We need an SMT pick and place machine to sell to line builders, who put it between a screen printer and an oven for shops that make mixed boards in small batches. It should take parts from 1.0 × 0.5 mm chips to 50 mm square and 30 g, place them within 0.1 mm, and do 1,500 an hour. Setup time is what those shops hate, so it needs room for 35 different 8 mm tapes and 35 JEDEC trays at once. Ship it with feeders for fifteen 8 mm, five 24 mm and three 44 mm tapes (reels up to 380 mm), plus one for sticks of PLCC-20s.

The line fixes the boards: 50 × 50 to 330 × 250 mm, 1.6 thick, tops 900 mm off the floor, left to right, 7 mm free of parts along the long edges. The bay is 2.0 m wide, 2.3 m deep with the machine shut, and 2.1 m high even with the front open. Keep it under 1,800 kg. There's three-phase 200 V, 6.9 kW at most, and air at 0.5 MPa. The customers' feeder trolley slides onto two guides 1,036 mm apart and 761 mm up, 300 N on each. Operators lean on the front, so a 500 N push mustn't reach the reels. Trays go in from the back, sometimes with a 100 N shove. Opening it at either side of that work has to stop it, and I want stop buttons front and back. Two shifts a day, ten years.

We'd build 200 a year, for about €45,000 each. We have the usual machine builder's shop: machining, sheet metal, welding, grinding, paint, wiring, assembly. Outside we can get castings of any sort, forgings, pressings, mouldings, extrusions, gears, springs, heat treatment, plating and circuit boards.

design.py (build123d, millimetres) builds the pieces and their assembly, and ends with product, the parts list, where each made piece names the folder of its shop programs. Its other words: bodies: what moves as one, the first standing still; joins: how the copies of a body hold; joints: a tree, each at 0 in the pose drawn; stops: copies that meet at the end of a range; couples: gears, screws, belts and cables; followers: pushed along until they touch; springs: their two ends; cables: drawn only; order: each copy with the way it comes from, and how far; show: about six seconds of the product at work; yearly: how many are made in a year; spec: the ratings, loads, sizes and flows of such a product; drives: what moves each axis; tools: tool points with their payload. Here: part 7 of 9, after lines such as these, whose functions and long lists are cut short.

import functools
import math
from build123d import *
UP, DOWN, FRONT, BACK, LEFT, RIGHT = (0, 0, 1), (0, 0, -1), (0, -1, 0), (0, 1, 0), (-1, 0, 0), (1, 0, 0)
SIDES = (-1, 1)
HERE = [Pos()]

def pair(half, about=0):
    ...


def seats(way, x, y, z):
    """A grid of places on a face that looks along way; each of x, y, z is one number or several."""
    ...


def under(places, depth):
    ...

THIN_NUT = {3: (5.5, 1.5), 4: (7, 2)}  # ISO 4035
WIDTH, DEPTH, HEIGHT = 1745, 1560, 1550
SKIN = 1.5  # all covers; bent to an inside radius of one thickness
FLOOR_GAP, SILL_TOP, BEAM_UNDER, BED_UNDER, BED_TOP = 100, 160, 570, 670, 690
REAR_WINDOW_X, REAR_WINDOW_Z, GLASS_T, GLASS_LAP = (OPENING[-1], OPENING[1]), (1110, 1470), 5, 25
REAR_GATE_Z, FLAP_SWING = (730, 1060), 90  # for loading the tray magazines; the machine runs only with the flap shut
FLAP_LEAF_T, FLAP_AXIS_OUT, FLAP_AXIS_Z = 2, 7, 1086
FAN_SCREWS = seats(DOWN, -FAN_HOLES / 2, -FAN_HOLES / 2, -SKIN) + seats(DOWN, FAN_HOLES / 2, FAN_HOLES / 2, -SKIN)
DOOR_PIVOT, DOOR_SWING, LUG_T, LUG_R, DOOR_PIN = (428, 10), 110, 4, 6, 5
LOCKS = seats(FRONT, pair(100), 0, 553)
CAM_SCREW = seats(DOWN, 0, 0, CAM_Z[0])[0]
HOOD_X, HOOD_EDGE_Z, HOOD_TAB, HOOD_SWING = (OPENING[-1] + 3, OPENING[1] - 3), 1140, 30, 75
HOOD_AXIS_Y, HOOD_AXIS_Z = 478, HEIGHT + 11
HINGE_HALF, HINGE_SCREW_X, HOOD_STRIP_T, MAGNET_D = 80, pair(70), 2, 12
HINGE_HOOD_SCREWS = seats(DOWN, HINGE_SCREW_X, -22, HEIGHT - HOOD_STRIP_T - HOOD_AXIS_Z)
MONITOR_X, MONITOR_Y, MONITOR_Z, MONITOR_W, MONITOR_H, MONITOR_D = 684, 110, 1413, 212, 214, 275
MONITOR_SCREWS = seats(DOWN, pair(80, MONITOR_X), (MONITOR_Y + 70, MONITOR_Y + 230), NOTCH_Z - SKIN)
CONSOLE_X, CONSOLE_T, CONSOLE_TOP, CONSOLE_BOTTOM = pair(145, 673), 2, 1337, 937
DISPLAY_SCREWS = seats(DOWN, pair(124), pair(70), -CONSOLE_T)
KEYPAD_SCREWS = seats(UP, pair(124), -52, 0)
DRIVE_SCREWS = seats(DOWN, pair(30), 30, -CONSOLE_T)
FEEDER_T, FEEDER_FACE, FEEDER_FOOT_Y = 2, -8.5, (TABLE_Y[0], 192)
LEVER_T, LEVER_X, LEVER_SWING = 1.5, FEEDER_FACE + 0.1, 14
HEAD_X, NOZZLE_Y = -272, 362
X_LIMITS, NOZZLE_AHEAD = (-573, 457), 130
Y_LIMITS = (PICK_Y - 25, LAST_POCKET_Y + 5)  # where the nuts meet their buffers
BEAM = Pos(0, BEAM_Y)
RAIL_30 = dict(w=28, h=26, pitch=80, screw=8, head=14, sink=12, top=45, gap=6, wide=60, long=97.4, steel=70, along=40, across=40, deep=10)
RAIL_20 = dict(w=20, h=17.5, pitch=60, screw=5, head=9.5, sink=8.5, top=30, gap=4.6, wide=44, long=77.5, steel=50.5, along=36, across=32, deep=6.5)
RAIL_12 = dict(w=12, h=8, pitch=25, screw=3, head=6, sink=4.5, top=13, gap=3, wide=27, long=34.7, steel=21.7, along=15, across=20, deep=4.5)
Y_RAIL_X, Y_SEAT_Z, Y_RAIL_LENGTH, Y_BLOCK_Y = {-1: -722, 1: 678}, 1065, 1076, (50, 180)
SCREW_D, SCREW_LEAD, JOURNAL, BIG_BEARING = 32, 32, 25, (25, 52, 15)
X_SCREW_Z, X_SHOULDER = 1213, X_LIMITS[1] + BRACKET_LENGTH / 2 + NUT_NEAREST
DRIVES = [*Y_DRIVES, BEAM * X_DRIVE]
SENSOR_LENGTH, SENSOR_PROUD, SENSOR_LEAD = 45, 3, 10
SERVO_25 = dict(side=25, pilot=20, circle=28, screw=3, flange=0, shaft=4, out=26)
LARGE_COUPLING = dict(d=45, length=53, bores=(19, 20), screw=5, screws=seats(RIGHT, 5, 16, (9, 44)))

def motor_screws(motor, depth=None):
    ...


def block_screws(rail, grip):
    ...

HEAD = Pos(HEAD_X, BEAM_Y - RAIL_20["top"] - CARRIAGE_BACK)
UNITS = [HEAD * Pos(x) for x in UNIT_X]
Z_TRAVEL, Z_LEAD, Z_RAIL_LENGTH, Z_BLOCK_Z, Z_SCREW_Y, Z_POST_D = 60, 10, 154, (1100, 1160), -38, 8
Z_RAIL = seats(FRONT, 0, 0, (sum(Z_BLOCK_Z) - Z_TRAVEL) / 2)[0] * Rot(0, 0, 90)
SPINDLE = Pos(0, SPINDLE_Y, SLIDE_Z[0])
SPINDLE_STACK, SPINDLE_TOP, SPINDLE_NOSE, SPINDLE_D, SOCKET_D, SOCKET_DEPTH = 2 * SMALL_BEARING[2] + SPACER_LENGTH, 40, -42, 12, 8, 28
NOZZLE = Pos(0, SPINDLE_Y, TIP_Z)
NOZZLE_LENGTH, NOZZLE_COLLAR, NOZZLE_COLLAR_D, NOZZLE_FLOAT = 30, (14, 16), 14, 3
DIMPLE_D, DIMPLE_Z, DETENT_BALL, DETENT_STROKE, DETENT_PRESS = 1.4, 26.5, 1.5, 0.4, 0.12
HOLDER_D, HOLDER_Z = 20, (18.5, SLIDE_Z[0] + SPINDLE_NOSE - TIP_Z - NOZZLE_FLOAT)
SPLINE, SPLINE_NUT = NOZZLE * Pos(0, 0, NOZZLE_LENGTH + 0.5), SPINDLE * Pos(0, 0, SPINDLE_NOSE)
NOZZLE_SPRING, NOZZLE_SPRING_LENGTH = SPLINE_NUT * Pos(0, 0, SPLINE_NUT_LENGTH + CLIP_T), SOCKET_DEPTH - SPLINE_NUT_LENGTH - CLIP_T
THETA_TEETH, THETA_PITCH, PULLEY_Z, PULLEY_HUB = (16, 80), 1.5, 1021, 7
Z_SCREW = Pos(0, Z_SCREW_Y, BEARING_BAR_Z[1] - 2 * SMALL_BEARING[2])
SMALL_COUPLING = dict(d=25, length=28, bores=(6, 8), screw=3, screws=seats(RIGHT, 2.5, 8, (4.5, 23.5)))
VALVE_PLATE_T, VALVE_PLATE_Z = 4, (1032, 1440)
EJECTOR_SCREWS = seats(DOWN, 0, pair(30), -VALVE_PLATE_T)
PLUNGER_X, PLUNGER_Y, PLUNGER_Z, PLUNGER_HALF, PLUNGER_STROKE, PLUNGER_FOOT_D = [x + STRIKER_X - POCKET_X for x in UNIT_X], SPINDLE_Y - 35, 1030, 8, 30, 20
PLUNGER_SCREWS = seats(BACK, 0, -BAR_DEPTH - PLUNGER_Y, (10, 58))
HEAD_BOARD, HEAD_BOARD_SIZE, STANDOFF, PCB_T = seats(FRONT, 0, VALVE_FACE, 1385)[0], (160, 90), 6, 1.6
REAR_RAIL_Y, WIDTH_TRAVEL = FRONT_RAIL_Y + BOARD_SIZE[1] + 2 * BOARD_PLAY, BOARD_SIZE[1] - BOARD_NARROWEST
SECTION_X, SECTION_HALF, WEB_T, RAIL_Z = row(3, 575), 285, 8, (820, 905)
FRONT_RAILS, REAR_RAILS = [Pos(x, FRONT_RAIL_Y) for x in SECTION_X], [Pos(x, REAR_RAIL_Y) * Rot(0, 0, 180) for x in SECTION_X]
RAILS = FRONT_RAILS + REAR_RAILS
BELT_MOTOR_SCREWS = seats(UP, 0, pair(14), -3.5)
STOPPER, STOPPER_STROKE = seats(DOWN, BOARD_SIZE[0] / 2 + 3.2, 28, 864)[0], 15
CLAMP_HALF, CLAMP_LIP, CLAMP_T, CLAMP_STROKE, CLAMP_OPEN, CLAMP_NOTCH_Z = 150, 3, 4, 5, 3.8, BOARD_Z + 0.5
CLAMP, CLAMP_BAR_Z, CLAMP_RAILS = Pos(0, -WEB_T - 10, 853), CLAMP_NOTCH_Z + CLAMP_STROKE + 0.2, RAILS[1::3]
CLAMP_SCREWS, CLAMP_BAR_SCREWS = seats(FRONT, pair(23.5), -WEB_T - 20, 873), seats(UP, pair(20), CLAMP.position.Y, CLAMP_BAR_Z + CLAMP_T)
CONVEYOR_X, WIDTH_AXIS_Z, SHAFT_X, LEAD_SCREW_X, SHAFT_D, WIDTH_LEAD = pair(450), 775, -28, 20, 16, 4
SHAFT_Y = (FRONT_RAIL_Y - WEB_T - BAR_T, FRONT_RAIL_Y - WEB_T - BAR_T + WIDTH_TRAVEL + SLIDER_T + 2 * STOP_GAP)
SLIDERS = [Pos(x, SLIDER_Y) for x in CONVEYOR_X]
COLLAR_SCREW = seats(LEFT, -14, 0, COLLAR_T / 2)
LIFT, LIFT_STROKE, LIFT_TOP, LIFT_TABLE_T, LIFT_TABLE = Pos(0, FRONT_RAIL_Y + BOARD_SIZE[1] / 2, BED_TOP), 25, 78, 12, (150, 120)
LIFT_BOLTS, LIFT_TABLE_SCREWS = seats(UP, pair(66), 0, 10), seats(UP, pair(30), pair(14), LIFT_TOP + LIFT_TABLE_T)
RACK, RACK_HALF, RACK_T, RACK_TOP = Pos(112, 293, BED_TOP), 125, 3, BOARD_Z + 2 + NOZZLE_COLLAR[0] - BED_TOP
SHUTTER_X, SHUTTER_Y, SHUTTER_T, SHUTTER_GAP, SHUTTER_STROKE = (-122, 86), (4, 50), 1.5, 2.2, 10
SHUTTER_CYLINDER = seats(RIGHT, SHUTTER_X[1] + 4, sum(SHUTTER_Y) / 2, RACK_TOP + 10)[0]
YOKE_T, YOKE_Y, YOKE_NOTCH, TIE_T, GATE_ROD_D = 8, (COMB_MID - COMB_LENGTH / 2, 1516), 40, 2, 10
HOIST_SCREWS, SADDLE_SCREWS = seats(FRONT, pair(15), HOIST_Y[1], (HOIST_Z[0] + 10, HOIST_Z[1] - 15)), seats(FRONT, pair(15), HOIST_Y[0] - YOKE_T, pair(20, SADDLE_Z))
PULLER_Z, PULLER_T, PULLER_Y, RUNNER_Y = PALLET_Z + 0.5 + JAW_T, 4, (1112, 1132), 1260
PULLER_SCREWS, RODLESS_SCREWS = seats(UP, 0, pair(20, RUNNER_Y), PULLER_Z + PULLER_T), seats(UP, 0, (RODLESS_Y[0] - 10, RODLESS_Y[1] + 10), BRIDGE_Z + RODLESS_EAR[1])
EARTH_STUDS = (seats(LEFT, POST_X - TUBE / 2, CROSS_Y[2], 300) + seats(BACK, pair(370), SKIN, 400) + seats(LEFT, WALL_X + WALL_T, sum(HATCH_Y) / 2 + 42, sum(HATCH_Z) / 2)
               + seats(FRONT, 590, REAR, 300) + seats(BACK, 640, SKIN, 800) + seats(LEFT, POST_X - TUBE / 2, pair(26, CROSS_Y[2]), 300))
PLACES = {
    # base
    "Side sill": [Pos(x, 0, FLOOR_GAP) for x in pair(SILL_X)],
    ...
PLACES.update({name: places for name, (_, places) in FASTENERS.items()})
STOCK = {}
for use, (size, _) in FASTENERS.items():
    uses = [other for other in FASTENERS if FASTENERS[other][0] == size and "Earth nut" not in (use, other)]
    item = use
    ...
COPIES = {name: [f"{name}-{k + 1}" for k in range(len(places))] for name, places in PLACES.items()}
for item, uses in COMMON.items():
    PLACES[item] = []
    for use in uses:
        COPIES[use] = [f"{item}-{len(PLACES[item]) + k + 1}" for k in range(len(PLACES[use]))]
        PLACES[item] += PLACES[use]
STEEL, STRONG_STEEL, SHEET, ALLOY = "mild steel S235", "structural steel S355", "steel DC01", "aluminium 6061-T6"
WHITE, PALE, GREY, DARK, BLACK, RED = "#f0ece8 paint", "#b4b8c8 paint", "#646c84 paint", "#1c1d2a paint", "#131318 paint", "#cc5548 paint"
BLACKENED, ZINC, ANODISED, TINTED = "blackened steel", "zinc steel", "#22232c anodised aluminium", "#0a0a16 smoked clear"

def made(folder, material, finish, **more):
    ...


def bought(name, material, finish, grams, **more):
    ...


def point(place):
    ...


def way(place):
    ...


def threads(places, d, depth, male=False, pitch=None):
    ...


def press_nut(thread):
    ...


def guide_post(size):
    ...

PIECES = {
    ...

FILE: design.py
    "Lock barrel": bought("cam lock 19 x 18", "zinc", "#55555e paint", 20, threads=threads(HERE, 19, 18, True, 1)),
    "Lock plug": bought("cam lock 19 x 18", "zinc", "#45454e paint", 15, threads=threads([CAM_SCREW], 5, 11)),
    "Lock cam": bought("straight cam 40, square 7", "steel", ZINC, 11),
    "Lock nut": bought("panel nut M19 x 1", "steel", ZINC, 4, threads=threads(HERE, 19, 4, pitch=1)),
    "Left side cover": made("left_side_cover", SHEET, WHITE, inside=DARK),
    "Right side cover": made("right_side_cover", SHEET, WHITE),
    "Left side wall": made("left_side_wall", SHEET, GREY),
    "Right side wall": made("right_side_wall", SHEET, GREY),
    "Air recess": made("air_recess", SHEET, "#7d87a3 paint"),
    "Hatch": made("hatch", SHEET, GREY),
    "Clinch nut": press_nut(4),
    "Main switch": bought("main switch 3-pole 32 A 400 V, lockable, 22 mm", "PA6", "#aab2c4 plastic", 160, threads=threads(HERE, 22, 14, True, 1.5)),
    "Panel nut": bought("panel nut M22 x 1.5", "PA6", "black plastic", 3, threads=threads(HERE, 22, 4, pitch=1.5)),
    "Roof": made("roof", SHEET, WHITE),
    "Grommet": bought("grommet for a 25 hole in 1.5 mm", "rubber", "black rubber", 2),
    "Roof box": made("roof_box", SHEET, "#dcdee2 paint"),
    "Rear cover": made("rear_cover", SHEET, WHITE),
    "Rear window": made("rear_window", "acrylic", "#15151f plastic"),
    "Rear blind": made("rear_blind", SHEET, BLACK),
    "Flap hinge base": bought("friction hinge 60 long, 6 N m, opens 90 degrees", "steel", BLACKENED, 45),
    "Flap hinge leaf": bought("friction hinge 60 long, 6 N m, opens 90 degrees", "steel", BLACKENED, 50),
    "Blind switch": bought("two-channel coded magnetic safety switch M12 x 1, 24 V, range 4", "PBT", "yellow plastic", 25, threads=threads(HERE, 12, 30, True, 1)),
    "Blind magnet": bought("coded magnet 12 x 4 for a safety switch", "PBT", "black plastic", 3),
    "Rear panel": made("rear_panel", SHEET, WHITE),
    "Mains inlet": bought("mains inlet plug, 3 poles and earth, 250 V 32 A, panel mount M32 x 1.5", "PA6", "black plastic", 45, threads=threads(HERE, 32, 12, True, 1.5)),
    "Inlet nut": bought("panel nut M32 x 1.5", "PA6", "black plastic", 5, threads=threads(HERE, 32, 4, pitch=1.5)),
    "Fan": bought("fan 120 x 38, 24 V 6 W, metal frame", "aluminium", BLACK, 400, threads=threads(under(FAN_SCREWS, SKIN), 4, 10)),
    "Hood": made("hood", "acrylic", TINTED),
    "Hood strip": made("hood_strip", SHEET, BLACK),
    "Hinge base": bought("lift-assist torque hinge 160 x 60, spring 4.5 N m, friction 3 N m, with stop finger", "zinc", BLACK, 260),
    "Hinge leaf": bought("lift-assist torque hinge 160 x 60, spring 4.5 N m, friction 3 N m, with stop finger", "zinc", BLACK, 200, threads=threads(under(HINGE_HOOD_SCREWS, HOOD_STRIP_T + GLASS_T), 4, 6)),
    "Hood switch": bought("two-channel coded magnetic safety switch M12 x 1, 24 V, range 4", "PBT", "yellow plastic", 25, threads=threads(HERE, 12, 30, True, 1)),
    "Hood switch nut": bought("plain steel nut M12 x 1, 4 high", "steel", "bright steel", 4, threads=threads(HERE, 12, 4, pitch=1)),
    "Hood magnet": bought("coded magnet 12 x 4 for a safety switch", "PBT", "black plastic", 3),
    "Console face": made("console_face", SHEET, BLACK),
    "Console cheek": made("console_cheek", SHEET, "#2b2b36 paint"),
    "Console strap": made("console_strap", SHEET, BLACK),
    "Display": bought("10 inch colour display with bezel, 24 V 15 W", "ABS", "#3b4260 plastic", 1400, threads=threads(under(DISPLAY_SCREWS, CONSOLE_T), 3, 4.5)),
    "Display glass": bought("10 inch colour display with bezel, 24 V 15 W", "glass", "#161c34 plastic", 220),
    "Button plate": made("button_plate", SHEET, "#3b4260 paint"),
    "Red button": bought("lit push button 16 mm, 24 x 18, red, 24 V", "PC", "#d0566a plastic", 10, threads=threads(HERE, 16, 12, True, 1)),
    "White button": bought("lit push button 16 mm, 18 x 18, white, 24 V", "PC", "white plastic", 10, threads=threads(HERE, 16, 12, True, 1)),
    "Green button": bought("lit push button 16 mm, 24 x 18, green, 24 V", "PC", "#2f8f8a plastic", 10, threads=threads(HERE, 16, 12, True, 1)),
    "Column button": bought("push button 16 mm, 20 x 18, black, 24 V", "PC", "#33343f plastic", 10, threads=threads(HERE, 16, 12, True, 1)),
    "Button nut": bought("panel nut M16 x 1", "brass", "nickel", 3, threads=threads(HERE, 16, 4, pitch=1)),
    "Keyboard": bought("panel keyboard, 51 keys, 5 V", "ABS", "#c3c8d6 plastic", 180, threads=threads(under(KEYPAD_SCREWS, CONSOLE_T), 3, 7)),
    "Disk drive": bought("3.5 inch disk drive, slim, 5 V 2 W", "steel", "#e4dfd6 plastic", 220, threads=threads(under(DRIVE_SCREWS, CONSOLE_T), 3, 6)),
    "Stop button body": bought("emergency stop button 22 mm, 40 mm head, yellow collar, 2 NC", "PA6", "#e8c25a plastic", 45, threads=threads(HERE, 22, 16, True, 1.5)),
    "Stop button head": bought("emergency stop button 22 mm, 40 mm head, yellow collar, 2 NC", "PA6", "#c8443c plastic", 15),
    "Monitor": bought("9 inch monochrome video monitor, 100 V 25 W", "steel", "#b9b3bf paint", 4200, threads=threads([Pos(-MONITOR_X, -MONITOR_Y, -MONITOR_Z) * p for p in under(MONITOR_SCREWS, SKIN)], 4, 10)),
    "Monitor screen": bought("9 inch monochrome video monitor, 100 V 25 W", "glass", "#7f9db5 plastic", 1200),
    "Signal tower": bought("signal tower 42 mm, three lamps, 24 V 5 W, on a pole", "aluminium", "chrome", 260, threads=threads(HERE, 16, 14, True, 1)),
    "Green lamp": bought("signal tower 42 mm, three lamps, 24 V 5 W, on a pole", "PC", "#3a9a60 plastic", 30),
    "Amber lamp": bought("signal tower 42 mm, three lamps, 24 V 5 W, on a pole", "PC", "#e8a830 plastic", 30),
    "Red lamp": bought("signal tower 42 mm, three lamps, 24 V 5 W, on a pole", "PC", "#c8443c plastic", 30),
    "Feeder table": made("feeder_table", STEEL, BLACKENED),
    "Front table stand": made("front_table_stand", STEEL, "#5c6070 paint"),
    "End fitting": made("end_fitting", ALLOY, "#8794ad paint"),
    "Arm rail": made("arm_rail", "acetal (POM)", "#34344a plastic"),
    "Arm plate": made("arm_plate", "stainless steel 304", "stainless steel"),
    "Arm roller": bought("guide roller 30 x 33, plain bore for a 6 pin", "PA6", "#8a7468 plastic", 25),
    "Guard rail": made("guard_rail", STEEL, RED),
    "Guard strut": made("guard_strut", STEEL, RED),
    "Strut tab": made("strut_tab", STEEL, RED),
    "Waste chute": made("waste_chute", SHEET, DARK),
    "Narrow feeder frame": made("narrow_feeder_frame", STRONG_STEEL, "#6c7284 paint"),
    "Bow feeder frame": made("bow_feeder_frame", STRONG_STEEL, "#34384a paint"),
    "Medium feeder frame": made("medium_feeder_frame", STRONG_STEEL, "#4c5468 paint"),
    "Low medium feeder frame": made("low_medium_feeder_frame", STRONG_STEEL, "#4c5468 paint"),
    "Wide feeder frame": made("wide_feeder_frame", STRONG_STEEL, "#6c7284 paint"),
    "Low wide feeder frame": made("low_wide_feeder_frame", STRONG_STEEL, "#565c72 paint"),
    "Grip cheek": made("grip_cheek", STRONG_STEEL, "#4c5468 paint"),
    "Medium guide post": guide_post(2),
    "Wide guide post": guide_post(3),
    "Clamp lever": made("clamp_lever", "case-hardening steel 16MnCr5", "nickel"),
    "Clamp pivot": bought("low-head shoulder screw 4 x 2.2, M3, hardened", "steel", BLACKENED, 1, threads=threads(HERE, 3, FEEDER_T + THIN_NUT[3][1], True)),
    "Red knob": bought("push-on lever knob 16 x 36 for flat bar 8 x 2, red", "PP", "#c98a78 plastic", 4),
    "Blue knob": bought("push-on lever knob 16 x 36 for flat bar 8 x 2, blue", "PP", "#5f93b0 plastic", 4),
    "Grey knob": bought("push-on lever knob 16 x 36 for flat bar 8 x 2, grey", "PP", "#c4ccc0 plastic", 4),
    "Lock rod": made("lock_rod", "alloy steel 42CrMo4", "nickel", threads=threads([Pos(0, 0, -2)], 4, 9, True)),
    "Lock knob": bought("fluted push-on knob 12 x 24, bore 7", "PP", "#d8d8d4 plastic", 2),
    "Diamond pin": bought("press-in diamond locating pin 5 x 7, headed", "stainless steel", "stainless steel", 1),
    "Narrow tape nose": made("narrow_tape_nose", SHEET, "#565a68 paint"),
    "Medium tape nose": made("medium_tape_nose", SHEET, "#454b5e paint"),
    "Wide tape nose": made("wide_tape_nose", SHEET, "#454b5e paint"),
    "Narrow tape cover": made("narrow_tape_cover", "stainless spring steel 301", "stainless steel", flexible=True),
    "Medium tape cover": made("medium_tape_cover", "stainless spring steel 301", "stainless steel", flexible=True),
    "Wide tape cover": made("wide_tape_cover", "stainless spring steel 301", "stainless steel", flexible=True),
    "Stop pin": bought("flush self-clinching pin 3 x 8", "stainless steel", "stainless steel", 0.5),
    "Feeder pin": made("feeder_pin", "stainless steel 303", "stainless steel"),
    "Sprocket": made("sprocket", "alloy steel 42CrMo4", BLACKENED),
    "Sprocket clutch": bought("one-way roller clutch 6 x 12 x 5.4; keeps the tape from going back", "bearing steel", "bright steel", 2.5),
    "Narrow tape wheel": made("narrow_tape_wheel", "acetal (POM)", "black plastic"),
    "Medium tape wheel": made("medium_tape_wheel", "acetal (POM)", "black plastic"),
    "Wide tape wheel": made("wide_tape_wheel", "acetal (POM)", "black plastic"),
    "Feed lever": made("feed_lever", "case-hardening steel 16MnCr5", "nickel"),
    "Striker": bought("hardened stop button 10 x 7, stud M3", "steel", "bright steel", 4, threads=threads(HERE, 3, LEVER_T + THIN_NUT[3][1] + 0.5, True)),
    "Pawl": made("pawl", "sintered steel", "grey steel"),
    "Pawl pivot": bought("low-head shoulder screw 4 x 5.2, M3", "steel", BLACKENED, 1, threads=threads(HERE, 3, LEVER_T + THIN_NUT[3][1], True)),
    "Spring post": bought("low-head shoulder screw 4 x 7, M3", "steel", BLACKENED, 1, threads=threads(HERE, 3, FEEDER_T + THIN_NUT[3][1], True)),
    "Feed spring": made("feed_spring", "spring steel", "bright steel"),
    "Narrow spool": made("narrow_spool", "PC", "#8c8aa0 plastic"),
    "Medium spool": made("medium_spool", "PC", "#8c8aa0 plastic"),
    "Wide spool": made("wide_spool", "PC", "#8c8aa0 plastic"),
    "Spool lid": made("spool_lid", "PC", "#9c98ac plastic"),
    "Narrow axle": bought("low-head shoulder screw 6 x 12.5, M4, hardened", "steel", "nickel", 4, threads=threads(HERE, 4, FEEDER_T + THIN_NUT[4][1], True)),
    "Medium axle": bought("low-head shoulder screw 6 x 28.5, M4, hardened", "steel", "nickel", 8, threads=threads(HERE, 4, FEEDER_T + THIN_NUT[4][1], True)),
    "Wide axle": bought("low-head shoulder screw 6 x 48.5, M4, hardened", "steel", "nickel", 12, threads=threads(HERE, 4, FEEDER_T + THIN_NUT[4][1], True)),
    "Long film belt": bought("urethane flat belt 2 x 1.2, 490 long", "rubber", "#4a9a70 plastic", 1.5, flexible=True),  # both are stretched by 8 %
    "Short film belt": bought("urethane flat belt 2 x 1.2, 370 long", "rubber", "#4a9a70 plastic", 1, flexible=True),
    "Reel stud": bought("flush self-clinching stud M5 x 10", "steel", ZINC, 1.5, threads=threads([Pos(0, 0, 8)], 5, 8, True)),
    "Narrow reel pin": made("narrow_reel_pin", ALLOY, "#74788e anodised aluminium"),
    "Medium reel pin": made("medium_reel_pin", ALLOY, "#55596c anodised aluminium"),
    "Wide reel pin": made("wide_reel_pin", ALLOY, "#74788e anodised aluminium"),
    "Small white reel": bought("EIA-481 reel 178 x 8, white", "PS", "#cfc8d4 plastic", 45, prop=True),
    "Small blue reel": bought("EIA-481 reel 178 x 8, clear blue", "PS", "#8c9cbf plastic", 45, prop=True),
    "Small black reel": bought("EIA-481 reel 178 x 8, black", "PS", "#1e1c28 plastic", 45, prop=True),
    "Black reel": bought("EIA-481 reel 330 x 24, black", "PS", "#1e1c28 plastic", 600, prop=True),
    "Card reel": bought("EIA-481 reel 380 x 24, card", "card", "#96736c paint", 800, prop=True),
    "Blue reel": bought("EIA-481 reel 330 x 24, blue", "PS", "#40609a plastic", 600, prop=True),
    "Medium white reel": bought("EIA-481 reel 254 x 24, white", "PS", "#dcd8e0 plastic", 350, prop=True),
    "Wide white reel": bought("EIA-481 reel 330 x 44, white", "PS", "#e6e2e6 plastic", 300, prop=True),
    "Medium tape coil": bought("EIA-481 reel 254 x 24, white", "PS", "#4a4250 plastic", 200, prop=True),
    "Wide tape coil": bought("EIA-481 reel 330 x 44, white", "PS", "#8a8088 plastic", 500, prop=True),
    "Stick stand": made("stick_stand", STRONG_STEEL, "#454b5e paint"),
    "Stick chute": made("stick_chute", "aluminium 6063-T6", "#55566a paint"),
    "Stick nose": made("stick_nose", ALLOY, ANODISED),
    "Lane cover": made("lane_cover", "stainless steel 304", "stainless steel"),
    "End wall": made("end_wall", "stainless steel 304", "stainless steel"),
    "Escapement": made("escapement", "acetal (POM)", "black plastic"),
    "Escapement pivot": bought("low-head shoulder screw 4 x 8.3, M3", "steel", BLACKENED, 1.5, threads=threads(HERE, 3, FEEDER_T + THIN_NUT[3][1], True)),
    "Escapement spring": made("escapement_spring", "spring steel", "bright steel"),
    "Stick clip": made("stick_clip", "aluminium 6063-T6", "aluminium"),
    "Clip screw": bought("knurled thumb screw M4 x 12, head 16", "steel", BLACKENED, 6, threads=threads([Pos(0, 0, 12)], 4, 12, True)),
    "Stick": bought("shipping stick of PLCC-20 parts", "PVC", "#70748c plastic", 50, prop=True),
    "Upright foot": made("upright_foot", STEEL, GREY),
    "Outer upright": made("outer_upright", STEEL, GREY),
    "Inner upright": made("inner_upright", STEEL, GREY),
    "Tall upright": made("tall_upright", STEEL, GREY),
    "Lintel": made("lintel", STEEL, GREY),
    "Portal tie": made("portal_tie", STEEL, GREY),
    "Fence": made("fence", STEEL, "#8088a0 paint"),
    "Shield": made("shield", STEEL, GREY),
    "Tray amplifier": bought("servo amplifier 200 V, 200 W, 5 A peak, with brake output", "aluminium", "#c9ccd0 plastic", 800),
    "Pallet track": made("pallet_track", "aluminium 5052-H32", ANODISED),
    "Track strip": made("track_strip", "aluminium 5052-H32", ANODISED),
    "Bridge": made("bridge", STEEL, DARK),
    "Puller cylinder": bought("guided rodless air cylinder 16 x 450 with cushions, solenoid valve 24 V 1 W and two reed switches", "aluminium", "aluminium", 950),
    "Puller runner": bought("guided rodless air cylinder 16 x 450 with cushions, solenoid valve 24 V 1 W and two reed switches", "aluminium", "aluminium", 110, threads=threads(under(PULLER_SCREWS, PULLER_T), 4, 8)),
    "Puller": made("puller", "stainless steel 304", "stainless steel"),
    "Puller jaw": made("puller_jaw", "stainless steel 304", "stainless steel"),
    "Pillar foot": made("pillar_foot", STEEL, DARK),
    "Pillar": made("pillar", STEEL, DARK),
    "Tray lift": bought("ball screw actuator 60 x 45, stroke 170, lead 5, with 200 W 200 V servo motor, encoder, 24 V brake and home switch", "steel", "#8088a0 paint", 3600),
    "Tray saddle": bought("ball screw actuator 60 x 45, stroke 170, lead 5, with 200 W 200 V servo motor, encoder, 24 V brake and home switch", "steel", "bright steel", 600, threads=threads(under(SADDLE_SCREWS, YOKE_T), 6, 14)),
    "Yoke": made("yoke", STEEL, DARK),
    "Comb": made("comb", "aluminium 6063-T6", ANODISED),
    "Comb tie": made("comb_tie", "aluminium 5052-H32", ANODISED),
    "Pallet": made("pallet", "stainless steel 430", "stainless steel"),
    "Gate rod": bought("magnet rod 10 x 210 in a stainless sheath, with collar", "neodymium magnet", "stainless steel", 125),
    "Matrix tray": bought("JEDEC matrix tray 322.6 x 135.9", "PS", "black plastic", 150, prop=True),
    "Left riser": made("left_riser", "cast iron", DARK),
    "Right riser": made("right_riser", "cast iron", DARK),
    "Y rail": bought("profile rail 30, 1076 long, with two sealed blocks, 38.7 kN", "bearing steel", "ground steel", 4810),
    "Y block": bought("profile rail 30, 1076 long, with two sealed blocks, 38.7 kN", "bearing steel", "ground steel", 880, threads=threads(block_screws(RAIL_30, 0), 8, RAIL_30["deep"])),
    "Y screw": bought("ball screw and nut 32 x 32, preloaded, thread 954 long, 23.7 kN", "bearing steel", "bright steel", 5860, threads=threads([Pos(0, 0, -29)], JOURNAL, 16, True, 1.5)),
    "Y nut": bought("ball screw and nut 32 x 32, preloaded, thread 954 long, 23.7 kN", "bearing steel", "grey steel", 1214),
    "X screw": bought("ball screw and nut 32 x 32, preloaded, thread 1174 long, 23.7 kN", "bearing steel", "bright steel", 7130, threads=threads([Pos(0, 0, -29)], JOURNAL, 16, True, 1.5)),
    "X nut": bought("ball screw and nut 32 x 32, preloaded, thread 1174 long, 23.7 kN", "bearing steel", "grey steel", 1214),
    "Nut bracket": made("nut_bracket", ALLOY, ANODISED),
    "Motor housing": made("motor_housing", ALLOY, ANODISED),
    "Thrust bearing inner": bought("angular-contact ball bearing 7205, 25 x 52 x 15, sealed", "bearing steel", "bright steel", 45),
    "Thrust bearing outer": bought("angular-contact ball bearing 7205, 25 x 52 x 15, sealed", "bearing steel", "bright steel", 85),
    "Bearing cover": made("bearing_cover", STEEL, BLACKENED),
    "Screw lock nut": bought("precision lock nut M25 x 1.5", "steel", BLACKENED, 55, threads=threads([Pos(0, 0, 12)], JOURNAL, 12, pitch=1.5)),
    "End support": made("end_support", ALLOY, ANODISED),
    "End bearing inner": {"bought": "BEARING 6205"},
    "End bearing outer": {"bought": "BEARING 6205"},
    "Circlip": bought("shaft circlip DIN 471 25 x 1.2", "spring steel", BLACKENED, 2, flexible=True),
    "Buffer": bought("solid polyurethane buffer ring 36 x 58 x 30, 95 Shore A, 60 J", "rubber", "#b8862e plastic", 55),
    "Home sensor": bought("inductive sensor M8 x 1, 45 long, 24 V, range 2 on all metals", "brass", "nickel", 14, threads=threads(HERE, 8, SENSOR_LENGTH, True, 1)),
    "Sensor nut M8": bought("sensor nut M8 x 1", "brass", "nickel", 2, threads=threads(HERE, 8, 3, pitch=1)),
    "Limit sensor": bought("inductive sensor M8 x 1, 45 long, 24 V, range 2 on all metals", "brass", "nickel", 14, threads=threads(HERE, 8, SENSOR_LENGTH, True, 1)),
    "Coupling": bought("disc coupling with clamp hubs 45 x 53, 19 to 20, 12 N m", "aluminium", "aluminium", 170, threads=threads(under(LARGE_COUPLING["screws"], 5.5), 5, 13)),
    "Y motor": bought("AC servo motor 1 kW, 200 V 5.7 A, 3.2 N m, 3000 rpm, with encoder", "aluminium", BLACK, 3270),
    "Y rotor": bought("AC servo motor 1 kW, 200 V 5.7 A, 3.2 N m, 3000 rpm, with encoder", "steel", "bright steel", 230),
    "X motor": bought("AC servo motor 750 W, 200 V 4.3 A, 2.4 N m, 3000 rpm, with encoder", "aluminium", BLACK, 2580),
    "X rotor": bought("AC servo motor 750 W, 200 V 4.3 A, 2.4 N m, 3000 rpm, with encoder", "steel", "bright steel", 220),
    "Left beam foot": made("left_beam_foot", ALLOY, ANODISED),
    "Right beam foot": made("right_beam_foot", ALLOY, ANODISED),
    "Beam": made("beam", "aluminium A356", DARK),
    "X rail": bought("profile rail 20, 1256 long, with two sealed blocks, 17.8 kN", "bearing steel", "ground steel", 2775),
    "X block": bought("profile rail 20, 1256 long, with two sealed blocks, 17.8 kN", "bearing steel", "ground steel", 300, threads=threads(block_screws(RAIL_20, 0), 5, RAIL_20["deep"])),
    "Y chain tray": made("y_chain_tray", SHEET, DARK),
    "X chain tray": made("x_chain_tray", "aluminium 5052-H32", ANODISED),
    "Chain mast": made("chain_mast", "aluminium 5052-H32", ANODISED),
    "Carriage": made("carriage", ALLOY, ANODISED),
    "Chain arm": made("chain_arm", "aluminium 5052-H32", ANODISED),
    "Board camera": bought("remote-head CCD board camera 17 mm with lens and ring light, 24 V 4 W", "aluminium", BLACK, 90, threads=threads(under(PLUNGER_SCREWS, VALVE_PLATE_T), 4, 6)),
    "Head plate": made("head_plate", ALLOY, ANODISED),
    "Z rail": bought("miniature profile rail 12, 154 long, with two blocks, 2.84 kN", "bearing steel", "ground steel", 100),
    "Z block": bought("miniature profile rail 12, 154 long, with two blocks, 2.84 kN", "bearing steel", "ground steel", 34, threads=threads(block_screws(RAIL_12, 0), 3, RAIL_12["deep"])),
    "Z stop post": bought("urethane stop post 8 x 11, steel core, M3", "steel", "#b8862e plastic", 2, threads=threads(HERE, 3, 4.5, True)),
    "Z slide": made("z_slide", ALLOY, "aluminium"),
    "Spindle": made("spindle", "stainless steel 420", "ground steel", threads=threads([Pos(0, 0, SPINDLE_TOP)], 8, 14, True, 0.75)),
    "Spindle bearing inner": {"bought": "BEARING 688"},
    "Spindle bearing outer": {"bought": "BEARING 688"},
    "Bearing spacer": made("bearing_spacer", "stainless steel 303", "stainless steel"),
    "Bearing cap": made("bearing_cap", "stainless steel 304", "stainless steel"),
    "Spindle nut": bought("precision lock nut M8 x 0.75", "steel", BLACKENED, 4, threads=threads([Pos(0, 0, 7)], 8, 7, pitch=0.75)),
    "Rotary joint stem": bought("sealed rotary vacuum joint M5, tube 4", "brass", "nickel", 5, threads=threads(HERE, 5, 6, True)),
    "Rotary joint housing": bought("sealed rotary vacuum joint M5, tube 4", "PBT", "white plastic", 8),
    "Spline nut": bought("hollow ball spline 4 x 45, preloaded, nut 8 x 15, 0.4 N m", "bearing steel", "bright steel", 4),
    "Spline shaft": bought("hollow ball spline 4 x 45, preloaded, nut 8 x 15, 0.4 N m", "bearing steel", "ground steel", 3.8),
    "Spline clip": {"bought": "DIN6799 3.2"},
    "Nozzle holder": made("nozzle_holder", ALLOY, ANODISED),
    "Detent body": bought("ball plunger M3 x 7, slot, steel, 1.5 to 3 N", "mild steel", BLACKENED, 0.29, threads=threads(HERE, 3, 7, True)),
    "Detent ball": bought("ball plunger M3 x 7, slot, steel, 1.5 to 3 N", "hardened steel", "bright steel", 0.014),
    "Nozzle": made("nozzle", "stainless steel 420", BLACKENED),
    "Chip nozzle": made("chip_nozzle", "stainless steel 420", BLACKENED),
    "Large nozzle": made("large_nozzle", "stainless steel 420", BLACKENED),
    "Nozzle spring": made("nozzle_spring", "stainless steel 304", "stainless steel"),
    "Theta motor": bought("AC servo motor 30 W, 200 V 0.5 A, 0.095 N m, 3000 rpm, with encoder and index", "aluminium", BLACK, 218, threads=threads(motor_screws(SERVO_25, 0), 3, 6)),
    "Theta rotor": bought("AC servo motor 30 W, 200 V 0.5 A, 0.095 N m, 3000 rpm, with encoder and index", "steel", "bright steel", 7),
    "Motor pulley": bought("timing pulley 1.5GT, 16 teeth, bore 4", "aluminium", "aluminium", 2, threads=threads(seats(RIGHT, 5.5, 0, PULLEY_HUB / 2), 3, 3.5)),
    "Spindle pulley": bought("timing pulley 1.5GT, 80 teeth, bore 12, with one side hole of 5", "aluminium", "aluminium", 22, threads=threads(seats(RIGHT, 10, 0, PULLEY_HUB / 2), 3, 4)),
    "Theta belt": bought("timing belt 1.5GT, 5 wide, 105 teeth", "rubber", "black rubber", 1, flexible=True),
    "Z screw": bought("ball screw and nut 12 x 10, thread 122 long, 3.8 kN", "bearing steel", "bright steel", 105, threads=threads([Pos(0, 0, 18)], 8, 8.5, True, 0.75)),
    "Z nut": bought("ball screw and nut 12 x 10, thread 122 long, 3.8 kN", "bearing steel", "grey steel", 120),
    "Bearing bar": made("bearing_bar", ALLOY, ANODISED),
    "Motor bar": made("motor_bar", ALLOY, ANODISED),
    "Z bearing inner": {"bought": "BEARING 688"},
    "Z bearing outer": {"bought": "BEARING 688"},
    "Retainer": made("retainer", "stainless steel 304", "stainless steel"),
    "Z lock nut": bought("precision lock nut M8 x 0.75", "steel", BLACKENED, 4, threads=threads([Pos(0, 0, 7)], 8, 7, pitch=0.75)),
    "Z sensor": bought("inductive sensor M5 x 0.5, 42 long, 24 V, range 1.5 on all metals", "stainless steel", "stainless steel", 6, threads=threads(HERE, 5, 42, True, 0.5)),
    "Sensor nut M5": bought("sensor nut M5 x 0.5", "brass", "nickel", 0.5, threads=threads(HERE, 5, 2.5, pitch=0.5)),
    "Theta sensor": bought("inductive sensor M5 x 0.5, 42 long, 24 V, range 1.5 on all metals", "stainless steel", "stainless steel", 6, threads=threads(HERE, 5, 42, True, 0.5)),
    "Z coupling": bought("disc coupling with clamp hubs 25 x 28, 6 to 8, 2 N m", "aluminium", "aluminium", 28, threads=threads(under(SMALL_COUPLING["screws"], 3), 3, 7.5)),
    "Z motor": bought("AC servo motor 100 W, 200 V 1.1 A, 0.32 N m, 3000 rpm, with encoder and 24 V brake", "aluminium", BLACK, 655),
    "Z rotor": bought("AC servo motor 100 W, 200 V 1.1 A, 0.32 N m, 3000 rpm, with encoder and 24 V brake", "steel", "bright steel", 35),
    "Valve plate": made("valve_plate", ALLOY, ANODISED),
    "Ejector": bought("vacuum ejector with supply and blow valves 24 V 1 W, filter and vacuum switch", "PBT", "#d8d8d0 plastic", 95, threads=threads(under(EJECTOR_SCREWS, VALVE_PLATE_T), 3, 8)),
    "Plunger cylinder": bought("air cylinder 12 x 30 with flat foot and solenoid valve 24 V 1 W", "aluminium", "aluminium", 60, threads=threads(under(PLUNGER_SCREWS, VALVE_PLATE_T), 4, 4.5)),
    "Plunger rod": bought("air cylinder 12 x 30 with flat foot and solenoid valve 24 V 1 W", "steel", "chrome", 33),
    "Head board": made("head_board", "FR4", "green"),
    "Standoff": bought("hexagon standoff M3 x 6, male and female", "brass", "nickel", 1, threads=threads(HERE, 3, 3, True) + threads([Pos(0, 0, STANDOFF)], 3, 5)),
    "Head cover": made("head_cover", "aluminium 5052-H32", "#efeae2 paint"),
    "Front conveyor stand": made("front_conveyor_stand", ALLOY, ANODISED),
    "Rear conveyor stand": made("rear_conveyor_stand", ALLOY, ANODISED),
    "Guide shaft": bought("hardened shaft 16 h6 x 396, ends tapped M6", "hardened shaft steel", "ground steel", 620, threads=threads([Pos(0, 0, SHAFT_Y[1] - SHAFT_Y[0]), *seats(DOWN, 0, 0, 0)], 6, 16)),
    "Stop collar": bought("shaft collar DIN 705, 16 x 28 x 12", "steel", BLACKENED, 37, threads=threads(COLLAR_SCREW, 6, 6)),
    "Slider": made("slider", ALLOY, ANODISED),
    "Ball bush": bought("linear ball bush 16 x 28 x 37, sealed, 774 N", "bearing steel", "bright steel", 69),
    "Width motor": bought("stepper motor NEMA 23, 24 V 2 A, 0.6 N m, with encoder, lead screw Tr10 x 4 and nut", "aluminium", BLACK, 600),
    "Lead screw": bought("stepper motor NEMA 23, 24 V 2 A, 0.6 N m, with encoder, lead screw Tr10 x 4 and nut", "steel", "bright steel", 330),
    "Lead nut": bought("stepper motor NEMA 23, 24 V 2 A, 0.6 N m, with encoder, lead screw Tr10 x 4 and nut", "bronze", "brass", 35),
    "Tail bearing inner": {"bought": "BEARING 625"},
    "Tail bearing outer": {"bought": "BEARING 625"},
    "Conveyor bar": made("conveyor_bar", STEEL, BLACKENED),
    "Conveyor rail": made("conveyor_rail", ALLOY, "aluminium"),
    "Belt motor": bought("gear motor 24 V 15 W 1 A, 15:1, 200 rpm, 0.6 N m, with encoder", "steel", "zinc steel", 290, threads=threads(under(BELT_MOTOR_SCREWS, -3.5), 3, 7)),
    "Belt motor shaft": bought("gear motor 24 V 15 W 1 A, 15:1, 200 rpm, 0.6 N m, with encoder", "steel", "bright steel", 9),
    "Drive pulley": made("drive_pulley", ALLOY, "aluminium"),
    "Idler stud": bought("flanged idler 30 x 4 on a shielded ball bearing, stud M5", "steel", "bright steel", 5, threads=threads([Pos(0, 0, -3)], 5, 12, True)),
    "Idler": bought("flanged idler 30 x 4 on a shielded ball bearing, stud M5", "aluminium", "aluminium", 12),
    "Conveyor belt": bought("antistatic urethane flat belt 3.5 x 1, 1154 long", "rubber", "#2d6b4a plastic", 5, flexible=True),
    "Board sensor": bought("reflective photo sensor, 24 V", "ABS", "black plastic", 12),
    "Stopper cylinder": bought("air cylinder 12 x 15 with solenoid valve 24 V 1 W", "aluminium", "aluminium", 120),
    "Stopper rod": bought("air cylinder 12 x 15 with solenoid valve 24 V 1 W", "steel", "chrome", 15),
    "Clamp cylinder": bought("guided air cylinder 16 x 5 with solenoid valve 24 V 1 W", "aluminium", "aluminium", 130),
    "Clamp ram": bought("guided air cylinder 16 x 5 with solenoid valve 24 V 1 W", "steel", "bright steel", 80, threads=threads([CLAMP.inverse() * p for p in under(CLAMP_BAR_SCREWS, CLAMP_T)], 4, 6)),
    "Clamp bar": made("clamp_bar", STEEL, "nickel"),
    "Lift cylinder": bought("guided air cylinder 32 x 25 with solenoid valve 24 V 1 W", "aluminium", "aluminium", 950),
    "Lift ram": bought("guided air cylinder 32 x 25 with solenoid valve 24 V 1 W", "steel", "bright steel", 700, threads=threads(under(LIFT_TABLE_SCREWS, LIFT_TABLE_T), 5, 10)),
    "Support table": made("support_table", STEEL, "nickel"),
    "Support pin": made("support_pin", "stainless steel 303", "stainless steel"),
    "Work board": bought("printed board 330 x 250 x 1.6, with solder paste", "FR4", "#1f6a3c plastic", 260, prop=True),
    "Camera foot": made("camera_foot", STEEL, BLACK),
    "Camera tube": made("camera_tube", STEEL, BLACK),
    "Camera grommet": bought("grommet for a 25 hole in 3 mm", "rubber", "black rubber", 2),
    "Light deck": made("light_deck", STEEL, BLACK),
    "Light board": made("light_board", "FR4", "green"),
    "Part camera": bought("CCD part camera with two-field lens, 24 V 3 W", "aluminium", BLACK, 380, threads=threads(seats(DOWN, pair(14), 0, 0), 3, 7)),
    "Nozzle rack": made("nozzle_rack", SHEET, BLACK),
    "Shutter": made("shutter", "stainless steel 304", "stainless steel"),
    "Shutter spacer": bought("nylon spacer 4.2 x 10 x 2.2", "PA6", "white plastic", 0.2),
    "Shutter guide": bought("low-head shoulder screw 4 x 3.8, M3", "steel", BLACKENED, 1, threads=threads(HERE, 3, RACK_T + THIN_NUT[3][1], True)),
    "Shutter cylinder": bought("air cylinder 10 x 10 with spring return and solenoid valve 24 V 1 W", "aluminium", "aluminium", 40),
    "Shutter rod": bought("air cylinder 10 x 10 with spring return and solenoid valve 24 V 1 W", "steel", "chrome", 7, threads=threads(seats(DOWN, 0, 0, -4), 3, 6)),
    "Reject box": made("reject_box", "acetal (POM)", "black plastic"),
    "Chassis": made("chassis", "galvanised steel DX51D", ZINC),
    "Unit panel": made("unit_panel", "galvanised steel DX51D", ZINC),
    "Floor nut": press_nut(6),
    "Large amplifier": bought("servo amplifier 200 V, 1 kW, 18 A peak, with dynamic brake", "aluminium", "#c9ccd0 plastic", 1900),
    "Small amplifier": bought("servo amplifier 200 V, 100 W, 3.5 A peak, with brake output", "aluminium", "#c9ccd0 plastic", 800),
    "Conveyor driver": bought("motor driver 24 V, six DC channels of 3 A and two stepper channels of 2.5 A, each with encoder input", "steel", "#30343c paint", 1100),
    "Safety relay": bought("two-channel safety relay 24 V with manual reset, three safety contacts and a signal contact", "PA6", "yellow plastic", 200),
    "Contactor": bought("contactor 3-pole 32 A, coil 24 V, with mirror contact", "PA6", "#50545c plastic", 550),
    "Small contactor": bought("contactor for 24 V DC, 20 A, coil 24 V, with mirror contact", "PA6", "#50545c plastic", 350),
    "Line filter": bought("line filter three-phase 250 V 30 A", "steel", ZINC, 1400),
    "Breaker": bought("circuit breaker 3-pole 30 A", "PA6", "#e0e0dc plastic", 450),
    "Supply 24 V": bought("power supply 24 V 20 A 480 W", "aluminium", "aluminium", 1600),
    "Supply 5 V": bought("power supply 5 V 30 A 150 W", "aluminium", "aluminium", 900),
    "Terminal strip": bought("terminal strip, 40 ways with earth bar, 32 A", "PA6", "#8a8d90 plastic", 500),
    "Fuse block": bought("ten fuse holders for 10 x 38 fuses, 32 A", "PA6", "#e0e0dc plastic", 600),
    "Amplifier fuses": bought("nine fuse holders for 10 x 38 fuses, 32 A", "PA6", "#e0e0dc plastic", 540),
    "Card rack": bought("6U card rack with processor, motion, vision and input/output cards, 5 V 120 W", "aluminium", "aluminium", 14000),
    "Transformer": bought("control transformer 200 V to 100 V, 2 kVA", "steel", "#4a4038 paint", 28000),
    "Air unit": bought("shut-off valve, filter, regulator and dump valve 24 V 2 W, G1/4, with gauge and pressure switch, 0.5 MPa", "aluminium", "#aab6c8 paint", 1150),
    "Air grommet": bought("grommet for a 25 hole in 2 mm", "rubber", "black rubber", 2),
    "Cable bush": bought("cable bush 50 with slit diaphragm, flange 59", "rubber", "black rubber", 18),
    "Earth stud": bought("weld stud M5 x 10", "steel", "copper", 2, threads=threads([Pos(0, 0, 10)], 5, 9, True)),
    "Earth lug": bought("bare ring terminal 6 mm2, M5", "copper, tinned", "tin", 2.2),
    "Earth washer": {"bought": "DIN137 M5"},
    **{name: {"bought": size} for name, size in STOCK.items()},
}


def of(*names, k=0, n=1):
    """The copies of these pieces, or the k-th of n equal shares of them."""
    return [copy for name in names for count in [len(COPIES[name]) // n] for copy in COPIES[name][k * count:(k + 1) * count]]


def one(name, k=0):
    return COPIES[name][k]


def place_of(copy):
    name, number = copy.rsplit("-", 1)
    return PLACES[name][int(number) - 1]


def joined(how, firsts, seconds):
    """Pairs the copies in turn; the shorter list is spread evenly over the longer."""
    count = max(len(firsts), len(seconds))
    return [[firsts[k * len(firsts) // count], seconds[k * len(seconds) // count], how] for k in range(count)]


def hinge(name, on, place, moves=None, **more):
    return {"name": name, "type": "hinge", "on": on, "moves": moves or name, "at": point(place), "axis": way(place), **more}


def slide(name, on, place, axis, span, moves=None, **more):
    return {"name": name, "type": "slide", "on": on, "moves": moves or name, "at": point(place), "axis": list(axis), "range": list(span), **more}


def stop(joint, at, first, second):
    return {"joint": joint, "at": at, "between": [first, second]}


def drive(joint, fixed, moving, rated, peak, speed, **more):
    return {"joint": joint, "by": [fixed, moving], "rated": rated, "peak": peak, "speed": speed, **more}


def screw_couple(screw_joint, joint, lead, screw, nut):
    return {"follows": screw_joint, "drive": joint, "ratio": 360 / lead, "between": [screw, nut], "unit": True}


def put(copies, side=UP, travel=60):
    return {"put": [copies] if isinstance(copies, str) else copies, "from": list(side), "travel": travel}


def each(copies, side=UP, travel=60):
    return [put(copy, side, travel) for copy in copies]


def lay(copies, *path):
    return {"put": [copies] if isinstance(copies, str) else copies, "path": [list(move) for move in path]}


def inward(copies, travel=None, sign=1):
    """Screws and other round parts, each along its own axis."""
    sides = {}
    for copy in copies:
        sides.setdefault(tuple(sign * v + 0.0 for v in way(place_of(copy))), []).append(copy)
    return [put(same, side, travel or max(int(STOCK[copy.rsplit("-", 1)[0]].split("x")[1]) for copy in same) + 12) for side, same in sides.items()]


def bench(name, steps, side=UP, travel=60):
    return [{"group": name, "steps": steps}, put("@" + name, side, travel)]


def wound(copies):
    return {"put": copies, "in_place": "wound"}


def bearings(name, k=0, n=1):
    return [list(rings) for rings in zip(of(name + " inner", k=k, n=n), of(name + " outer", k=k, n=n))]


X_RANGE, Y_RANGE = [x - HEAD_X for x in X_LIMITS], [y - NOZZLE_Y for y in Y_LIMITS]
SCREW_AXES = ("left Y screw", "right Y screw", "X screw")
BODIES, JOINS, JOINTS, STOPS_AT, COUPLES, FOLLOWERS, SPRINGS, MOTORS = {"frame": ["Bed-1"]}, [], [], [], [], [], [], []

# ---- Base and covers
# Screws in the gantry, the head and the conveyor, set screws too, go in with thread locker

JOINS += joined("weld", of("Post"), of("Side sill")) + joined("weld", of("Post"), of("Side beam"))
for k in range(2):
    JOINS += joined("weld", of("Cross sill"), [one("Side sill", k)]) + joined("weld", of("Cross beam"), [one("Side beam", k)])
JOINS += joined("weld", of("Side beam", "Cross beam", "Riser pad", "Table pad", "Conveyor pad"), ["Bed-1"])
JOINS += joined("weld", of("Foot pad")[:6], of("Side sill")) + joined("weld", of("Foot pad")[6:], of("Cross sill")[::2])
JOINS += joined("weld", of("Door post", "Lower door lug"), ["Cross sill-1"]) + joined("weld", of("Door post", "Upper door lug", "Door keeper"), ["Cross beam-1"])
JOINS += joined("press", of("Foot stud"), of("Foot")) + joined("press", of("Door pin")[::2], of("Lower door lug")) + joined("press", of("Door pin")[1::2], of("Upper door lug"))
JOINS += joined("weld", of("Frame post"), of("Frame foot")) + joined("weld", of("Frame post"), of("Frame rail"))
for k, hand in enumerate(("Left", "Right")):
    JOINS += joined("weld", of("Frame tie"), [one("Frame rail", k)])
    JOINS += joined("weld", of(f"{hand} front panel", f"{hand} column face"), of(f"{hand} cheek")) + joined("weld", of(f"{hand} front panel"), of(f"{hand} column face"))
    door, lock, side = f"{hand.lower()} door", f"{hand.lower()} lock", SIDES[k]
    BODIES[door] = of(f"{hand} door") + of("Lock barrel", "Lock nut", k=k, n=2) + of("Earth stud", "Earth lug", "Earth washer", "Earth nut", k=k + 1, n=len(EARTH_STUDS))
    BODIES[lock] = of("Lock plug", "Lock cam", "Lock cam screw", k=k, n=2)
    JOINTS += [hinge(door, "frame", seats((0, 0, side), side * DOOR_PIVOT[0], DOOR_PIVOT[1], FLOOR_GAP)[0], range=[0, DOOR_SWING], after={lock: 90}),
               hinge(lock, door, LOCKS[k], range=[0, 90], holds_by=[one("Lock barrel", k), one("Lock plug", k)])]
for k, (where, place) in enumerate(zip(("left", "right", "rear"), PLACES["Stop button head"])):
    button = f"{where} stop button"
    BODIES[button] = [one("Stop button head", k)]
    JOINTS += [slide(button, "frame", place, way(place), (-5, 0), holds_by=[one("Stop button body", k), one("Stop button head", k)])]
JOINS += joined("weld", of("Console cheek"), of("Console face")) + [[strap, cheek, "weld"] for strap in of("Console strap") for cheek in of("Console cheek")]
JOINS += [["Monitor tray-1", "Right column face-1", "weld"], ["Air recess-1", "Right side wall-1", "weld"], ["Hood switch nut-1", "Roof-1", "weld"], ["Hood magnet-1", "Hood-1", "glue"],
          ["Hood switch nut-3", "Rear cover-1", "weld"], ["Blind magnet-1", "Rear blind-1", "glue"],
          ["Guard strut-1", "Guard rail-1", "weld"], ["Guard strut-1", "Strut tab-1", "weld"], ["Camera tube-1", "Camera foot-1", "weld"], ["Camera tube-1", "Light deck-1", "weld"]]
JOINS += joined("rests", of("Chip nozzle", "Large nozzle", "Reject box"), of("Nozzle rack")) + joined("rests", of("Cable bush"), of("Bed"))
JOINS += joined("weld", of("Earth stud"), ["Post-6", *of("Left door", "Right door", "Hatch", "Rear panel", "Right front panel"), "Post-6", "Post-6"])
for nut, sheet in (("Hatch nut", "Right side wall"), ("Air unit nut", "Air recess"), ("Floor nut", "Chassis")):
    JOINS += joined("press", of(nut), of(sheet))

# The hood's weight gives 10 to 16 N m; the hinges' springs leave 3 of that to their friction of 9.
BODIES["hood"] = of("Hood", "Hood strip", "Hood magnet", "Hinge leaf", "Hinge leaf screw")
JOINTS += [hinge("hood", "frame", seats(LEFT, 0, HOOD_AXIS_Y, HOOD_AXIS_Z)[0], range=[0, HOOD_SWING], holds_by=["Hinge base-2", "Hinge leaf-2"])]
STOPS_AT += [stop("hood", 0, "Hood-1", "Roof-1"), stop("hood", HOOD_SWING, "Hinge leaf-2", "Roof-1")]

# The rear flap's weight gives 10 N m at most, and its two hinges hold 12.
BODIES["rear flap"] = of("Rear blind", "Blind magnet", "Flap hinge leaf", "Flap leaf screw") + of("Flap nut", k=1, n=2)
JOINTS += [hinge("rear flap", "frame", seats(RIGHT, 0, DEPTH + FLAP_AXIS_OUT, FLAP_AXIS_Z)[0], range=[0, FLAP_SWING], holds_by=["Flap hinge base-1", "Flap hinge leaf-1"])]
STOPS_AT += [stop("rear flap", 0, "Rear blind-1", "Rear cover-1")]
JOINS += joined("press", of("Arm pin"), of("End fitting"))
for k, place in enumerate(PLACES["Arm roller"]):
    BODIES[f"arm roller {k + 1}"] = [one("Arm roller", k)]
    JOINTS += [hinge(f"arm roller {k + 1}", "frame", place)]

# ---- Gantry

JOINS += joined("press", of("Riser dowel"), of("Bed")) + joined("press", of("Head dowel"), of("Carriage")) + joined("press", of("Z rail pin"), of("Head plate"))
BODIES["beam"] = (of("Y block", "Y nut", "Left beam foot", "Right beam foot", "Y block screw", "Y bracket screw", "Beam", "Beam bolt", "X rail", "X rail screw", "Foot dowel", "X motor", "X chain tray", "Chain mast", "Chain bracket screw")
                  + of("Nut bracket", "Ball nut screw", k=0, n=3) + of("Nut bracket", "Ball nut screw", k=1, n=3)
                  + of("Motor housing", "Housing bolt", "Thrust bearing outer", "Bearing cover", "Bearing cover screw", "End support", "End support bolt", "End bearing outer", "Home sensor", "Home sensor nut", "Motor screw",
                       "Buffer", "Drive dowel", k=2, n=3) + ["Limit sensor-2", one("Sensor nut", 1)])
BODIES["head"] = of("X block", "X nut", "Carriage", "X block screw", "X bracket screw", "Chain arm", "Chain arm screw", "Board camera", "Board camera screw", "Head plate", "Head dowel", "Head screw", "Z rail", "Z rail screw",
                    "Z stop post", "Bearing bar", "Motor bar", "Bar screw", "Z bearing outer", "Retainer", "Retainer screw", "Z sensor", "Z sensor nut", "Z motor", "Z motor screw", "Valve plate", "Valve plate screw", "Ejector", "Ejector screw",
                    "Plunger cylinder", "Plunger screw", "Z rail pin", "Head board", "Head cover", "Head cover screw") + of("Nut bracket", "Ball nut screw", k=2, n=3) + of("Standoff")[4:] + of("Board screw")[4:]
JOINTS += [slide("Y", "frame", BEAM * Pos(0, 0, Y_SEAT_Z), BACK, Y_RANGE, "beam"), slide("X", "beam", HEAD * Pos(0, 0, X_SCREW_Z), RIGHT, X_RANGE, "head")]
STOPS_AT += [stop("Y", Y_RANGE[0], "Y nut-1", "Buffer-2"), stop("Y", Y_RANGE[1], "Y nut-1", "Buffer-1"), stop("X", X_RANGE[0], "X nut-1", "Buffer-6"), stop("X", X_RANGE[1], "X nut-1", "Buffer-5")]
JOINS += joined("glue", of("Buffer")[::2], of("Bearing cover")) + joined("glue", of("Buffer")[1::2], of("End support"))
JOINS += joined("press", of("Drive dowel"), of("Left riser", "Right riser", "Beam")) + joined("press", of("Foot dowel"), of("Left beam foot", "Right beam foot", "Left beam foot"))
BALL_SCREWS, BALL_NUTS, BIG_CASES, BIG_ROTORS = (of(f"Y {name}", f"X {name}") for name in ("screw", "nut", "motor", "rotor"))
for k, name in enumerate(SCREW_AXES):
    BODIES[name] = [BALL_SCREWS[k], BIG_ROTORS[k]] + of("Thrust bearing inner", "Screw lock nut", "End bearing inner", "Circlip", "Coupling", "Coupling screw", k=k, n=3)
    JOINTS += [hinge(name, ("frame", "frame", "beam")[k], DRIVES[k])]
    JOINS += joined("clamp", [one("Coupling", k)], [BALL_SCREWS[k], BIG_ROTORS[k]])
    COUPLES += [screw_couple(name, "YYX"[k], SCREW_LEAD, BALL_SCREWS[k], BALL_NUTS[k])]
# 2 x 3.2 N m and 2.4 N m on a lead of 32 at 90 % efficiency
MOTORS += [drive("Y", "Y motor-1", "Y rotor-1", 565, 1690, 1200), drive("Y", "Y motor-2", "Y rotor-2", 565, 1690, 1200), drive("X", "X motor-1", "X rotor-1", 420, 1270, 1200)]

# ---- Head

for k, unit in enumerate(UNITS):
    z, z_screw, theta, rotor, nozzle, change, plunger = (f"{name} {k + 1}" for name in ("Z", "Z screw", "theta", "theta rotor", "nozzle", "nozzle change", "plunger"))
    BODIES[z] = of("Z slide", "Z block", "Z block screw", "Spindle bearing outer", "Bearing spacer", "Bearing cap", "Bearing cap screw", "Rotary joint housing", "Theta motor", "Theta motor screw", "Theta belt", "Z nut", "Z nut screw",
                   "Theta sensor", "Theta sensor nut", k=k, n=4)
    BODIES[z_screw] = of("Z screw", "Z bearing inner", "Z lock nut", "Z coupling", "Z coupling screw", "Z rotor", k=k, n=4)
    BODIES[theta] = of("Spindle", "Spindle bearing inner", "Spindle nut", "Rotary joint stem", "Spline nut", "Nozzle spring", "Nozzle screw", "Spindle pulley", "Spindle pulley screw", k=k, n=4)
    BODIES[rotor] = of("Theta rotor", "Motor pulley", "Motor pulley screw", k=k, n=4)
    BODIES[nozzle], BODIES[change], BODIES[plunger] = of("Spline shaft", "Spline clip", "Nozzle holder", "Detent body", k=k, n=4), [one("Nozzle", k)], [one("Plunger rod", k)]
    JOINTS += [slide(z, "head", unit * Z_RAIL, DOWN, (0, Z_TRAVEL)), hinge(z_screw, "head", unit * Z_SCREW), hinge(theta, z, unit * SPINDLE, range=[-180, 180]),
               hinge(rotor, z, unit * Pos(0, Z_SCREW_Y, PULLEY_Z)), slide(nozzle, theta, unit * SPLINE_NUT, UP, (0, NOZZLE_FLOAT)), slide(plunger, "head", PLACES["Plunger rod"][k], DOWN, (0, PLUNGER_STROKE)),
               slide(change, nozzle, unit * NOZZLE, DOWN, (0, NOZZLE_LENGTH - HOLDER_Z[0] + 1), comes_out=True, holds_by=[one("Detent ball", 2 * k), one("Nozzle", k)])]
    for ball in of("Detent ball", k=k, n=4):
        BODIES[ball.lower()] = [ball]
        JOINTS += [slide(ball.lower(), nozzle, place_of(ball), way(place_of(ball)), (DETENT_PRESS - DETENT_STROKE, DETENT_PRESS))]
        FOLLOWERS += [{"joint": ball.lower(), "between": [ball, one("Nozzle", k)], "toward": 1}]
    STOPS_AT += [stop(z, 0, one("Z block", 2 * k + 1), one("Z stop post", 2 * k + 1)), stop(z, Z_TRAVEL, one("Z block", 2 * k), one("Z stop post", 2 * k)),
                 stop(nozzle, 0, one("Spline clip", k), one("Spline nut", k)), stop(nozzle, NOZZLE_FLOAT, one("Nozzle holder", k), one("Spindle", k)), stop(change, 0, one("Nozzle", k), one("Nozzle holder", k))]
    JOINS += [[one("Spline shaft", k), one("Nozzle holder", k), "press"], *joined("clamp", [one("Z coupling", k)], of("Z screw", "Z rotor", k=k, n=4))]
    COUPLES += [screw_couple(z_screw, z, Z_LEAD, one("Z screw", k), one("Z nut", k)),
                {"follows": rotor, "drive": theta, "between": [one("Motor pulley", k), one("Spindle pulley", k)], "belt": one("Theta belt", k)}]
    # The spring's 1.5 N outweigh the vacuum's 1 N on the spline shaft, and stay under 2 N over the whole float
    SPRINGS += [{"copy": one("Nozzle spring", k), "from": [theta, point(unit * NOZZLE_SPRING * Pos(0, 0, NOZZLE_SPRING_LENGTH))], "to": [nozzle, point(unit * NOZZLE_SPRING)]}]
    # 0.32 N m on a lead of 10; 0.095 N m through 5:1; bore 12 at 0.5 MPa
    MOTORS += [drive(z, one("Z motor", k), one("Z rotor", k), 180, 540, 500, brake=True), drive(theta, one("Theta motor", k), one("Theta rotor", k), 0.45, 1.3, 900),
               drive(plunger, one("Plunger cylinder", k), one("Plunger rod", k), 56, 56, 500)]
JOINS += joined("press", of("Spindle bearing inner"), of("Spindle"))
BODIES["shutter"] = of("Shutter", "Shutter rod") + of("Shutter screw")[:1]
JOINTS += [slide("shutter", "frame", RACK * SHUTTER_CYLINDER, LEFT, (0, SHUTTER_STROKE))]
MOTORS += [drive("shutter", "Shutter cylinder-1", "Shutter rod-1", 30, 30, 100)]  # bore 10, less its spring

# ---- Conveyor

BODIES["rear rails"] = (of("Slider", "Ball bush", "Lead nut", "Lead nut screw", "Rear bar screw", "Width flag", "Width flag nut")
                        + of("Conveyor bar", "Conveyor rail", "Conveyor rail screw", "Belt motor", "Belt motor screw", "Idler stud", "Idler nut", "Conveyor belt", "Clamp cylinder", "Clamp cylinder screw", k=1, n=2))
JOINTS += [slide("width", "frame", SLIDERS[0] * Pos(SHAFT_X, 0, WIDTH_AXIS_Z), FRONT, (0, WIDTH_TRAVEL), "rear rails")]
STOPS_AT += [stop("width", 0, "Slider-1", "Stop collar-3"), stop("width", WIDTH_TRAVEL, "Ball bush-1", "Stop collar-1")]
JOINS += joined("press", of("Ball bush"), of("Slider")) + joined("press", of("Tail bearing outer"), of("Front conveyor stand"))
for k in range(2):
    name = f"width screw {k + 1}"
    BODIES[name] = of("Lead screw", "Tail bearing inner", k=k, n=2)
    JOINS += [[one("Tail bearing inner", k), one("Lead screw", k), "glue"]]
    JOINTS += [hinge(name, "frame", PLACES["Lead screw"][k])]
    COUPLES += [screw_couple(name, "width", -WIDTH_LEAD, one("Lead screw", k), one("Lead nut", k))]
    MOTORS += [drive("width", one("Width motor", k), one("Lead screw", k), 330, 330, 20)]  # 0.6 N m on a lead of 4 at 35 %
for k in range(len(RAILS)):
    belt, idler, on = f"belt {k + 1}", f"idler {k + 1}", "frame" if k < len(FRONT_RAILS) else "rear rails"
    BODIES[belt], BODIES[idler] = of("Belt motor shaft", "Drive pulley", "Drive pulley screw", k=k, n=len(RAILS)), [one("Idler", k)]
    JOINTS += [hinge(belt, on, PLACES["Drive pulley"][k]), hinge(idler, on, PLACES["Idler"][k])]
    COUPLES += [{"follows": idler, "drive": belt, "between": [one("Idler", k), one("Drive pulley", k)], "belt": one("Conveyor belt", k)}]
    MOTORS += [drive(belt, one("Belt motor", k), one("Belt motor shaft", k), 0.6, 1.2, 1200)]
BODIES["lift"], BODIES["stopper"], BODIES["board"] = of("Lift ram", "Support table", "Support table screw", "Support pin"), of("Stopper rod"), of("Work board")
JOINS += joined("rests", of("Support pin"), of("Support table"))
JOINTS += [slide("lift", "frame", LIFT, UP, (0, LIFT_STROKE)), slide("stopper", "frame", PLACES["Stopper rod"][0], UP, (0, STOPPER_STROKE)),
           slide("board", "frame", PLACES["Work board"][0], RIGHT, (0, SECTION_X[2] - SECTION_X[0]), loose=True)]  # the belts carry it by friction, in at one side and out at the other
MOTORS += [drive("lift", "Lift cylinder-1", "Lift ram-1", 400, 400, 85), drive("stopper", "Stopper cylinder-1", "Stopper rod-1", 56, 56, 200)]
for k, (name, on) in enumerate((("front clamp", "frame"), ("rear clamp", "rear rails"))):
    BODIES[name] = of("Clamp ram", "Clamp bar", "Clamp bar screw", k=k, n=2)
    JOINTS += [slide(name, on, PLACES["Clamp ram"][k], DOWN, (0, CLAMP_STROKE))]
    MOTORS += [drive(name, one("Clamp cylinder", k), one("Clamp ram", k), 75, 75, 50)]  # bore 16, pulling
